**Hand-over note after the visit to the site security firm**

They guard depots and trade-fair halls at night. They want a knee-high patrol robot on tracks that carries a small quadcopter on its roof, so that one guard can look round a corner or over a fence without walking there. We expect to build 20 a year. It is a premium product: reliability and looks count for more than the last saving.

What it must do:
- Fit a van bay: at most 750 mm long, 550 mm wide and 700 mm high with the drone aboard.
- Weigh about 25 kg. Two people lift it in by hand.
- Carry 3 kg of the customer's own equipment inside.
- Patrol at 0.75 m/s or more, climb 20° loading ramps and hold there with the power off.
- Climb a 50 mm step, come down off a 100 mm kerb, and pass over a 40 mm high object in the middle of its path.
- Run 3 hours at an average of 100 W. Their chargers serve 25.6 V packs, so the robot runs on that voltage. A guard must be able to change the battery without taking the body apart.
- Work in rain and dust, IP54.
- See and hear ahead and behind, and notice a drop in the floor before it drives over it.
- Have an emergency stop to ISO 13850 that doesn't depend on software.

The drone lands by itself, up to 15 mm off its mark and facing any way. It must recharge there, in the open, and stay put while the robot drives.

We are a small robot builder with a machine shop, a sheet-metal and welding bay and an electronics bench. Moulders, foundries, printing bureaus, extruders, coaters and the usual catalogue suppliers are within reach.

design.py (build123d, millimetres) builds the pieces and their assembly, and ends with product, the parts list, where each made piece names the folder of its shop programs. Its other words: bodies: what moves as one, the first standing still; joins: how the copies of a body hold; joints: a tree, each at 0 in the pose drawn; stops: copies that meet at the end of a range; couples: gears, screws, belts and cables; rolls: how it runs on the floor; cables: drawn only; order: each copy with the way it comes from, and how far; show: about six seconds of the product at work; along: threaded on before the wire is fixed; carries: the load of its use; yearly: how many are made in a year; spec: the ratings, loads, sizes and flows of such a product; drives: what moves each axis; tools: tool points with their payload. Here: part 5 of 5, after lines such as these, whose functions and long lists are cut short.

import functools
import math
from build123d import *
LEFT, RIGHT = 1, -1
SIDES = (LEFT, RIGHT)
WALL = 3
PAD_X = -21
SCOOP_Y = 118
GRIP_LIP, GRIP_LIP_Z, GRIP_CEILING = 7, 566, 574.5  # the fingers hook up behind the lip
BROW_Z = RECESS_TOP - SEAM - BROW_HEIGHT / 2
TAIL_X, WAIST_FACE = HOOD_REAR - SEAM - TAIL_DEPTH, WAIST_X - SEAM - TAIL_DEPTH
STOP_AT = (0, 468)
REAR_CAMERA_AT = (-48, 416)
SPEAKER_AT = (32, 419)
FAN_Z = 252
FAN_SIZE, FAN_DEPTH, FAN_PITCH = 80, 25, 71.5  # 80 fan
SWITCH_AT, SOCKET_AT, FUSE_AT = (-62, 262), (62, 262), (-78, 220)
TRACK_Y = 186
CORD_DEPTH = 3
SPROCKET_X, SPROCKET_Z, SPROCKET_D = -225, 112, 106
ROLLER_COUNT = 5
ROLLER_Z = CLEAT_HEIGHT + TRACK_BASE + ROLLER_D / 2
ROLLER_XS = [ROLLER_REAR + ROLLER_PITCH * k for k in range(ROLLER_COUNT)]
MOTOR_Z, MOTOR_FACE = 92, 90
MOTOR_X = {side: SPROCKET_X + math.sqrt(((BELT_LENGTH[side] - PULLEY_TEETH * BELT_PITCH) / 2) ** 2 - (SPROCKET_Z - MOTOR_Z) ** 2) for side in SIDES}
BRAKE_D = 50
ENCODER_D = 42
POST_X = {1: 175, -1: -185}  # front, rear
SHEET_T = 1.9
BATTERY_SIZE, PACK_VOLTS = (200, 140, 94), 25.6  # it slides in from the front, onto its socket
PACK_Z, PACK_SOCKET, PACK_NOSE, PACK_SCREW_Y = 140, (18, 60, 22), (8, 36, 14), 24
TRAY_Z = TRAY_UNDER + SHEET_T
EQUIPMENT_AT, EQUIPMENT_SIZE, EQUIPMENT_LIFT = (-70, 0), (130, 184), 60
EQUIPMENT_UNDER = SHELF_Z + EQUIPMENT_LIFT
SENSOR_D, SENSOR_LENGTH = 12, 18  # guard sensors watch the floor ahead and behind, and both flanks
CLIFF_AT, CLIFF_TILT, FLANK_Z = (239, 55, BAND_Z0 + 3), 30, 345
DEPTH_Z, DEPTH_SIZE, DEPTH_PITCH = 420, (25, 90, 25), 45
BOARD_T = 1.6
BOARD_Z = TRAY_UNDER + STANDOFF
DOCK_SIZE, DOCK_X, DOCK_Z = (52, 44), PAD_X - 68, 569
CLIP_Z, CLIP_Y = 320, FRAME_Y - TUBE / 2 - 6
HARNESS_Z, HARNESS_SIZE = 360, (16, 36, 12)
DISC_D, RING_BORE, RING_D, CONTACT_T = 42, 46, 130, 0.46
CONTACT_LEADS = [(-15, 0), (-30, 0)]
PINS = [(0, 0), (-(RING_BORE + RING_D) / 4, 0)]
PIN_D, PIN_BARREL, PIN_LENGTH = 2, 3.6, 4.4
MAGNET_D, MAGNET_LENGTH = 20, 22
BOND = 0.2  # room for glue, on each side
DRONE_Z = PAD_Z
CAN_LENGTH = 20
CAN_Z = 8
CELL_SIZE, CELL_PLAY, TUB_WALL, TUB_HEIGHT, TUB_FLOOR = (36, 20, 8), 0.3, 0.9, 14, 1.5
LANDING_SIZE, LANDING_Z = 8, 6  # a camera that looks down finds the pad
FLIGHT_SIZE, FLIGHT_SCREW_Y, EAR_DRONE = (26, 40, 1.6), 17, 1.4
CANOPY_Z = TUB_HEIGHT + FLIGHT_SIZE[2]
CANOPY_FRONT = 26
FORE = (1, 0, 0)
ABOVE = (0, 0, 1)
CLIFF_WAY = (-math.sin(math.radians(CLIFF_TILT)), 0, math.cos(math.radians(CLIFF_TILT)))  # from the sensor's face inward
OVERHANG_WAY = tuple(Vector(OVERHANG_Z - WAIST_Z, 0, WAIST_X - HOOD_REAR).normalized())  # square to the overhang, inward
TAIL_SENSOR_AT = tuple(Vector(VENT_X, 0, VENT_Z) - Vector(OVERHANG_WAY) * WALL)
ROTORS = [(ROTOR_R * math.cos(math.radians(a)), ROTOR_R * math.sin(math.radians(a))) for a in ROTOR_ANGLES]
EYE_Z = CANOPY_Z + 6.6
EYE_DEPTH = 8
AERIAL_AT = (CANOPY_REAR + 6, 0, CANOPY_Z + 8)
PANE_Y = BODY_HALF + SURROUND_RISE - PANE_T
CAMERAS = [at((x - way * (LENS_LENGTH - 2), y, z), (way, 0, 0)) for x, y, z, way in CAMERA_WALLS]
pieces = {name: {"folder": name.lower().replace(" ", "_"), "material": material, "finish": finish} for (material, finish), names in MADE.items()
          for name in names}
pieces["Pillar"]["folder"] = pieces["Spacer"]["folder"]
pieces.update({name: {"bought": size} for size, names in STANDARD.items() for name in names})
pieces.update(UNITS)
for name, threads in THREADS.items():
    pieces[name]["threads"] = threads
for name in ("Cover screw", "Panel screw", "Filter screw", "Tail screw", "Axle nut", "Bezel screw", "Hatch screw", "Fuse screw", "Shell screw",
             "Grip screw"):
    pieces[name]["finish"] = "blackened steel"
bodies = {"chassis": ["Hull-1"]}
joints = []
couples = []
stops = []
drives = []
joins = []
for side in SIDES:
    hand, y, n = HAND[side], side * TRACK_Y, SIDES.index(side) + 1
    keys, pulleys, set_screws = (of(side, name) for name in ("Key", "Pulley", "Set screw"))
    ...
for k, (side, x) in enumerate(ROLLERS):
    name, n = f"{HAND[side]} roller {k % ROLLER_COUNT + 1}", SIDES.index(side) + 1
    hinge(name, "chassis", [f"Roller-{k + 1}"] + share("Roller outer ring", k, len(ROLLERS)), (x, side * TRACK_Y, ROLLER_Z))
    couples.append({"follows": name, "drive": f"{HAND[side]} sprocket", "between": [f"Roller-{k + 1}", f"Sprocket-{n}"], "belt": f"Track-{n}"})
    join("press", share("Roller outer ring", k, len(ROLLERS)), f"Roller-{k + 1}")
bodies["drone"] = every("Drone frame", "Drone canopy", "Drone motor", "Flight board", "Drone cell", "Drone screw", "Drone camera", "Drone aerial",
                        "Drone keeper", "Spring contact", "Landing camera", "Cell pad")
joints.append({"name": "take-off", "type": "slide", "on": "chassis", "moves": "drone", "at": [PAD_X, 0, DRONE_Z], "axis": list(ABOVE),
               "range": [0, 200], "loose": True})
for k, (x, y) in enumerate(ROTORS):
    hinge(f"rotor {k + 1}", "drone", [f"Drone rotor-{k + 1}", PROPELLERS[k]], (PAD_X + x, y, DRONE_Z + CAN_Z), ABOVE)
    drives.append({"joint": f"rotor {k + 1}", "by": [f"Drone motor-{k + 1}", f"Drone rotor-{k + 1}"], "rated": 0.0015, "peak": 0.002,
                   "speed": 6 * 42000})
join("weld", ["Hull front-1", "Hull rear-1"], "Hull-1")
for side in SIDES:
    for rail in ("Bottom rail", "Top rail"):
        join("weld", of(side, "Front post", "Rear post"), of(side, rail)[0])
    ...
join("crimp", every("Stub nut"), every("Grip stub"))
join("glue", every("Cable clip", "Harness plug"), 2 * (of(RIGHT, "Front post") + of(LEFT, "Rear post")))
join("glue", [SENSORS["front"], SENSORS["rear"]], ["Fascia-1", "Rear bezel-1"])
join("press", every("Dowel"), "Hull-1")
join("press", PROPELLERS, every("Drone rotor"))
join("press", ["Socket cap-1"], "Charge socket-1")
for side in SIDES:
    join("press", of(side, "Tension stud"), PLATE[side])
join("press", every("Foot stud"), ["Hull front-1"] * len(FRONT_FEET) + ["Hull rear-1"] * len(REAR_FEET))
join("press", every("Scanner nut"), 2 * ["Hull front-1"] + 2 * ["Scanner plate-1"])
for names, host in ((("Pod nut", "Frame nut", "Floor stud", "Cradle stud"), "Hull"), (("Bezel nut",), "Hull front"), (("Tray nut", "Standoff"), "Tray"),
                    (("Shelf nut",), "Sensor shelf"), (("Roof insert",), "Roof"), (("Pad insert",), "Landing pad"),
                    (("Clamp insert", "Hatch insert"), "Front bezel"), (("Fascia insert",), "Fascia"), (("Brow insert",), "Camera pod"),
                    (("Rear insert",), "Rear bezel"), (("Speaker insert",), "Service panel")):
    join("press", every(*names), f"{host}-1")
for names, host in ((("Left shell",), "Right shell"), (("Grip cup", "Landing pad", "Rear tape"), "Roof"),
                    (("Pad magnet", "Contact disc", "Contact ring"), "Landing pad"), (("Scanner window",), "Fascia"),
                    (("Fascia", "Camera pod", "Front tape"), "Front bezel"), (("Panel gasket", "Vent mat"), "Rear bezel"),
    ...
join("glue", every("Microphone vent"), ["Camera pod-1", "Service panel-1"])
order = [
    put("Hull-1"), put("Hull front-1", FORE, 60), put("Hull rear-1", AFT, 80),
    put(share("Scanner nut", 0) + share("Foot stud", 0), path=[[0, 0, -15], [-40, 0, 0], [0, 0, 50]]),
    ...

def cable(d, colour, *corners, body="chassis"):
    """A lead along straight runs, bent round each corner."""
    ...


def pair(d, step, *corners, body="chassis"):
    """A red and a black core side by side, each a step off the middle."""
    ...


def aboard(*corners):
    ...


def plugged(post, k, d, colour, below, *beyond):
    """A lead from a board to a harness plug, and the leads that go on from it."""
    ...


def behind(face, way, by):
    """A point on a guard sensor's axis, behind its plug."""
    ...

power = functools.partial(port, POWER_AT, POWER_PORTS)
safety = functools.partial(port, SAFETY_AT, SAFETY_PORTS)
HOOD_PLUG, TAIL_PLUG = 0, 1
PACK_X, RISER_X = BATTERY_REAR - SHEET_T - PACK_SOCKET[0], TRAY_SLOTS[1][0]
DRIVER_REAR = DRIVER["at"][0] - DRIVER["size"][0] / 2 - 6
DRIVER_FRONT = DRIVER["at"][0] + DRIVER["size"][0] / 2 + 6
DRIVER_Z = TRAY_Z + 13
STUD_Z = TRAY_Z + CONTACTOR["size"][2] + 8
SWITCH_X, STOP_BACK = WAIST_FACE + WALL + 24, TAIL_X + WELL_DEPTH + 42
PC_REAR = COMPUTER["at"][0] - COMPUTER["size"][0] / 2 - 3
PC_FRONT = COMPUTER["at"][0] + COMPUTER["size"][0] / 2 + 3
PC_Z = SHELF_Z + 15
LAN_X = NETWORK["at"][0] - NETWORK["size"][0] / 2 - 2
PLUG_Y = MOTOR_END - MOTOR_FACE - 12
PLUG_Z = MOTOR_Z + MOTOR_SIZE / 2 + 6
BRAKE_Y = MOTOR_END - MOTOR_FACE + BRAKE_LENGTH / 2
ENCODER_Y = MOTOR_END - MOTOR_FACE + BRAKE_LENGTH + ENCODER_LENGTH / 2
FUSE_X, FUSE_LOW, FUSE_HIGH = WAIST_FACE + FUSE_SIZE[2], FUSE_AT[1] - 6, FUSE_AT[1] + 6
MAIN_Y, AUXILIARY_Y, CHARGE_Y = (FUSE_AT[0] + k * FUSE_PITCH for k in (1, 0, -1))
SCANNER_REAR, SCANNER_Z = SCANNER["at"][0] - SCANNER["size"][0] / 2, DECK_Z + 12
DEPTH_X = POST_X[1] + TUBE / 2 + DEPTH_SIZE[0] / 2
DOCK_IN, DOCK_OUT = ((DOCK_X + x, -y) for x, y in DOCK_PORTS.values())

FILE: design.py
# Rails
#   pack, 25.6 V, 40 A: battery socket > 30 A fuse > main switch > contactor; 6 mm2
#   charge, 29.2 V, 5 A: rear socket > 7.5 A fuse > the battery socket's charging poles
#   drive, 25.6 V, 2 x 14 A peak: contactor > motor driver > both motors (phases and Hall sensors in one cable); the encoders end at the driver
#   auxiliary, 25.6 V, 2.7 A: main switch > 5 A fuse > power board J1
#   safety, 25.6 V, 0.95 A: power board J5 > safety board J1 > first stop contact, J2 > low-side switches for the contactor's coil J3 and the
#       brakes J4 and J5, and the precharge resistor > J10 > the driver's capacitors
#   safety 12 V, 0.4 A: safety board > second stop contact, J2 > the gates of those low-side switches, and J10 > the driver's safe torque off
#       input; the pad's magnet J9; the guard sensors J11, J12, J13
#   12 V, 2.5 A: power board > computer J2, network switch J3, radio J4, fan J8
#   5 V, 0.7 A: power board > range scanner J6, dock board J7 > disc and ring > the two spring contacts > the charger on the flight board
#   USB 5 V: computer > both cameras, depth camera; the speaker is on its audio output
#   CAN: motor driver > safety board J6, J7 > computer, with a stub to each guard sensor
#   drone, 3.7 V, 12 A: cell > flight board > four motors and both cameras
# Each kind of lead has a JST plug of its own: VH the pack; NV the safety board's supply; XH the 12 V outlets (2 poles), CAN (3) and guard
# sensors (4); XA the coils (2), driver (3) and stop button (4); PH the 5 V leads (2) and the pad's magnet (3).
# Either stop contact alone takes the torque away, opens the contactor and lets the springs apply the brakes. The safety board
# compares the two, closes the contactor only on a precharged rail, and finds a welded one by a rail that stays up.
# The hood's and the rear bezel's thin leads part at the harness plugs, the others at their own keyed plugs and terminals; the slack that lets a
# bezel stand off for this is not drawn
cables = [
    cable(4.5, "red", (PACK_X, 2, PACK_Z), (RISER_X, 2, PACK_Z), (RISER_X, 2, 246), (-142, MAIN_Y, 246), (-178, MAIN_Y, FUSE_LOW),
          (FUSE_X, MAIN_Y, FUSE_LOW)),
    cable(4.5, "red", (FUSE_X, MAIN_Y, FUSE_HIGH), (-190, MAIN_Y, FUSE_HIGH), (-190, -54, 262), (SWITCH_X, -54, 262)),
    cable(4.5, "red", (SWITCH_X, -69, 265), (-100, -69, 265), (-70, -63, 275), (-28, -63, 275), (-28, -63, STUD_Z)),
    cable(4.5, "red", (-12, -57, STUD_Z), (-12, -57, 275), (-12, -24, 275), (-12, -24, DRIVER_Z), (DRIVER_FRONT, -24, DRIVER_Z)),
    cable(4.5, "black", (PACK_X, -8, PACK_Z), (RISER_X, -8, PACK_Z), (RISER_X, -8, DRIVER_Z), (DRIVER_FRONT, -8, DRIVER_Z)),
    cable(2.5, "red", (SWITCH_X, -72, 258), (-198, -72, 258), (-198, AUXILIARY_Y, FUSE_HIGH), (FUSE_X, AUXILIARY_Y, FUSE_HIGH)),
    cable(2.5, "red", (FUSE_X, AUXILIARY_Y, FUSE_LOW), (-180, AUXILIARY_Y, FUSE_LOW), (-165, -74, FUSE_LOW), (-145, -74, 228), (-125, -86, 228),
          (27, -86, 228), (27, -52, 245), (27, -52, BOARD_Z + BOARD_T)),
    cable(2.5, "black", (DRIVER_FRONT, -15, DRIVER_Z), (-38, -15, DRIVER_Z), (-38, -15, 236), (8, -15, 236), (27, -48, 236),
          (27, -48, BOARD_Z + BOARD_T)),
    cable(4.5, "black", (WAIST_FACE + 16, *SOCKET_AT), (-182, *SOCKET_AT), (-182, 25, 280), (-182, CHARGE_Y, 280), (-182, CHARGE_Y, FUSE_HIGH),
          (FUSE_X, CHARGE_Y, FUSE_HIGH)),
    cable(4.5, "black", (FUSE_X, CHARGE_Y, FUSE_LOW), (-200, CHARGE_Y, FUSE_LOW), (-175, -93.5, FUSE_LOW), (-46, -93.5, FUSE_LOW), (-46, -93.5, 256),
          (-46, -20, 256), (-28, 10, 256), (-28, 10, PACK_Z), (PACK_X, 10, PACK_Z)),
    cable(6, "orange", (DRIVER_REAR, -PLUG_Y, DRIVER_Z), (-158, -PLUG_Y, DRIVER_Z), (-158, -PLUG_Y, 165), (MOTOR_X[LEFT], -PLUG_Y, 165),
          (MOTOR_X[LEFT], -PLUG_Y, PLUG_Z)),
    cable(6, "orange", (DRIVER_REAR, PLUG_Y, DRIVER_Z), (-158, PLUG_Y, DRIVER_Z), (-158, PLUG_Y, 180), (MOTOR_X[RIGHT], PLUG_Y, 145),
          (MOTOR_X[RIGHT], PLUG_Y, PLUG_Z)),
    *[cable(4, "grey", (DRIVER_REAR, -side * 48, DRIVER_Z), (-155, -side * 48, DRIVER_Z), (-155, -side * 48, 150),
            (MOTOR_X[side], -side * ENCODER_Y, 140), (MOTOR_X[side], -side * ENCODER_Y, MOTOR_Z + ENCODER_D / 2)) for side in SIDES],
    *[cable(3, "blue", *safety(name, rise), (20, 50, rise), (x, 18, rise), (x, 18, low), (x, -side * 38, low), (MOTOR_X[side], -side * BRAKE_Y, low),
            (MOTOR_X[side], -side * BRAKE_Y, MOTOR_Z + BRAKE_D / 2))
      for side, name, x, rise, low in ((LEFT, "J4", -12, 238, 186), (RIGHT, "J5", -18, 244, 176))],
    cable(3, "red", *power("J5", 235), *safety("J1", 235)[::-1]),
    cable(3, "blue", *safety("J3", 250), (15, -8, 250), (15, -60, 250), (15, -60, TRAY_Z + 26), (1, -60, TRAY_Z + 26)),
    cable(3, "green", *safety("J6", 228), (-6, 26, 228), (-30, 26, DRIVER_Z), (DRIVER_FRONT, 26, DRIVER_Z)),
    cable(3, "yellow", *safety("J10", 233), (-6, 31, 233), (-30, 31, DRIVER_Z), (DRIVER_FRONT, 31, DRIVER_Z)),
    cable(3, "green", *safety("J7", 262), (12, 48, 278), (12, 48, PC_Z), (PC_FRONT, 48, PC_Z)),
    cable(3.5, "black", *power("J2", 258), (12, -12, 276), (12, -12, PC_Z), (PC_FRONT, -12, PC_Z)),
    cable(3, "black", *power("J3", 262), (27, -32, 280), (27, -32, PC_Z), (LAN_X, -32, PC_Z)),
    cable(3, "black", *power("J4", 264), (27, 54, 284), (27, 54, PC_Z), (LAN_X, 54, PC_Z)),
    cable(3, "black", *power("J6", 236), (190, -10, 236), (190, -10, SCANNER_Z), (SCANNER_REAR, -10, SCANNER_Z)),
    cable(3, "grey", (SCANNER_REAR, 10, SCANNER_Z), (190, 10, SCANNER_Z), (190, 10, 256), (100, 34, 256), (20, 34, 262), (20, 34, PC_Z),
          (PC_FRONT, 34, PC_Z)),
    cable(3, "green", *safety("J11", 235), (190, CLIFF_AT[1], 235), behind(CLIFF_AT, CLIFF_WAY, 14), behind(CLIFF_AT, CLIFF_WAY, 0)),
    *plugged(HOOD_PLUG, 0, 3, "black", (*power("J7", 260), (150, -95, 260)),
             ((140, -90, 400), (60, -20, 460), (*DOCK_IN, 470), (*DOCK_IN, DOCK_Z - BOARD_T))),
    *plugged(HOOD_PLUG, 1, 3, "blue", (*safety("J9", 284), (150, -60, 284)),
             ((150, -70, 400), (70, 8, 450), (PAD_X, 8, 460), (PAD_X, 0, 520), (PAD_X, 0, DRONE_Z - CONTACT_T - BOND / 2 - MAGNET_LENGTH))),
    *plugged(HOOD_PLUG, 2, 3, "green", (*safety("J12", 272), (165, 40, 272)),
             ((160, 60, 400), (140, 105, 380), (PAD_X, 105, FLANK_Z), (PAD_X, PANE_Y - SENSOR_LENGTH, FLANK_Z))),
    cable(3, "green", (POST_X[1] - HARNESS_SIZE[0] / 2, -CLIP_Y, HARNESS_Z + 12), (140, -CLIP_Y, HARNESS_Z + 12), (PAD_X, -105, FLANK_Z),
          (PAD_X, SENSOR_LENGTH - PANE_Y, FLANK_Z)),
    *plugged(TAIL_PLUG, 0, 3.5, "yellow", (*safety("J2", 270), (-130, 96, 270)), ((-200, 6, STOP_AT[1]), (STOP_BACK, 6, STOP_AT[1]))),
    cable(3.5, "yellow", (POST_X[-1] + HARNESS_SIZE[0] / 2, CLIP_Y, HARNESS_Z + 12), (-162, CLIP_Y, HARNESS_Z + 12), (-162, 70, 440),
          (-190, -6, STOP_AT[1] + 12), (-215, -6, STOP_AT[1]), (STOP_BACK, -6, STOP_AT[1])),  # each stop contact has a cable of its own
    *plugged(TAIL_PLUG, 1, 3, "green", (*safety("J13", 280), (-130, 66, 280), (-188, 66, 280)),
             ((-215, 60, 410), behind(TAIL_SENSOR_AT, OVERHANG_WAY, 30), behind(TAIL_SENSOR_AT, OVERHANG_WAY, 0))),
    *plugged(TAIL_PLUG, 2, 3, "black", (*power("J8", 288), (-130, 50, 288), (-172, 66, 288)),
             ((-183, 10, 400), (-190, 0, FAN_Z), (WAIST_FACE + WALL + FAN_DEPTH, 0, FAN_Z))),
    *[cable(1.2, colour, (DOCK_OUT[0], DOCK_OUT[1] + way * 1.25, DOCK_Z - BOARD_T), (DOCK_OUT[0], DOCK_OUT[1] + way * 1.25, 550 + 2 * way),
            (PAD_X + x, y, 550 + 2 * way), (PAD_X + x, y, DRONE_Z - CONTACT_T))
      for (x, y), colour, way in zip(CONTACT_LEADS, ("red", "black"), (-1, 1))],
    cable(4, "blue", (PC_FRONT, -50, PC_Z), (LAN_X, -50, PC_Z)),
    cable(4, "blue", (LAN_X, -22, PC_Z), (44, -22, PC_Z), (44, 28, PC_Z), (LAN_X, 28, PC_Z)),
    cable(3, "grey", (CAMERAS[0].position.X - BOARD_T - 4, 0, BROW_Z), (120, 0, BROW_Z), (10, -4, 400), (10, -4, PC_Z), (PC_FRONT, -4, PC_Z)),
    cable(4, "grey", (DEPTH_X, -DEPTH_SIZE[1] / 2, DEPTH_Z), (DEPTH_X, -62, DEPTH_Z), (DEPTH_X, -62, 360), (8, -34, 360), (8, -34, PC_Z),
          (PC_FRONT, -34, PC_Z)),
    cable(3, "grey", (CAMERAS[1].position.X + BOARD_T + 4, *REAR_CAMERA_AT), (-152, *REAR_CAMERA_AT), (-152, REAR_CAMERA_AT[0], PC_Z),
          (PC_REAR, REAR_CAMERA_AT[0], PC_Z)),
    *pair(1.5, (0, 1, 0), (TAIL_X + WALL + 23, *SPEAKER_AT), (-152, *SPEAKER_AT), (-152, SPEAKER_AT[0], PC_Z), (PC_REAR, SPEAKER_AT[0], PC_Z)),
    *[core for x, y in ROTORS for core in pair(1.2, (y / 76, -x / 76, 0),
                                               *aboard((x, y, CAN_Z + CAN_LENGTH), (x, y, 32), (0.84 * x, 0.84 * y, 32),
                                                       (0.84 * x, 0.84 * y, CANOPY_Z + 3),
                                                       (math.copysign(9, x), math.copysign(17, y), CANOPY_Z + 0.6)),
                                               body="drone")],
    *pair(1.4, (0, 0.8, 0), *aboard((-15.5, 5, TUB_HEIGHT), (-15.5, 5, 23), (-6, 5, 23), (-6, 5, CANOPY_Z + 2)), body="drone"),
    *pair(0.7, (0, 0.5, 0), *aboard((CANOPY_FRONT - EYE_DEPTH, 0, EYE_Z), (6, 0, EYE_Z), (6, 0, CANOPY_Z + 2)), body="drone"),
    cable(0.9, "grey", *aboard(AERIAL_AT, (-6, -4, AERIAL_AT[2]), (CANOPY_FRONT - EYE_DEPTH, -4, AERIAL_AT[2])), body="drone"),
    cable(0.9, "grey", *aboard((22, 0, LANDING_Z + 5), (22, 0, TUB_HEIGHT + 0.8), (FLIGHT_SIZE[0] / 2, 0, TUB_HEIGHT + 0.8)), body="drone"),
    *[cable(0.7, colour, *aboard((x, y, PIN_LENGTH - 0.4), (min(x, 0) / 2 - 4, 15, PIN_LENGTH - 0.4), (end, 15, 7), (end, 15, TUB_HEIGHT)),
            body="drone")
      for (x, y), colour, end in zip(PINS, ("red", "black"), (-5, -9))],
]


def patrol(turns):
    return {"left sprocket": 360 * turns, "right sprocket": 360 * turns, "roll": round(turns * math.pi * (SPROCKET_D + 2 * CORD_DEPTH))}


def spin(turns):
    return {f"rotor {k + 1}": 360 * turns * (-1) ** k for k in range(len(ROTORS))}


product = {
    "name": "Tracked patrol robot with a roof drone",
    "yearly": 20,
    "pieces": pieces, "bodies": bodies, "joins": joins, "joints": joints, "stops": stops, "couples": couples, "drives": drives, "cables": cables,
    "order": order,
    "rolls": {"along": list(FORE), "wheels": []},  # it runs on its tracks, and no wheel touches the floor
    "tools": [{"on": "Equipment plate-1", "at": [*EQUIPMENT_AT, EQUIPMENT_UNDER + SHEET_T], "payload_kg": 3}],
    "carries": [{"on": ["Equipment plate-1"], "newtons": 30}],
    "show": [
        {"move": patrol(1), "seconds": 1.5},
        {"move": spin(2), "seconds": 0.4},
        {"move": {"take-off": 180, **spin(8)}, "seconds": 1.2},
        {"move": spin(11), "seconds": 0.6, "steady": True},
        {"move": {"take-off": 0, **spin(17)}, "seconds": 1.2},
        {"move": patrol(0), "seconds": 1.5},
    ],
    "spec": {"grams": 25000, "size": [660, 476, None], "volts": PACK_VOLTS, "watts": 100, "run_hours": 3, "ip": 54,
             # Off a kerb onto one road roller, and snatched up by both grips at 2 g, half on each
             "loads": [{"on": f"Roller axle-{ROLLER_COUNT}", "newtons": 2200, "way": list(ABOVE), "at": [ROLLER_XS[-1], TRACK_Y, ROLLER_Z]},
                       {"on": "Grip cup-1", "newtons": 309, "way": list(ABOVE), "at": [PAD_X, SCOOP_Y - 28, GRIP_CEILING]}]},
}
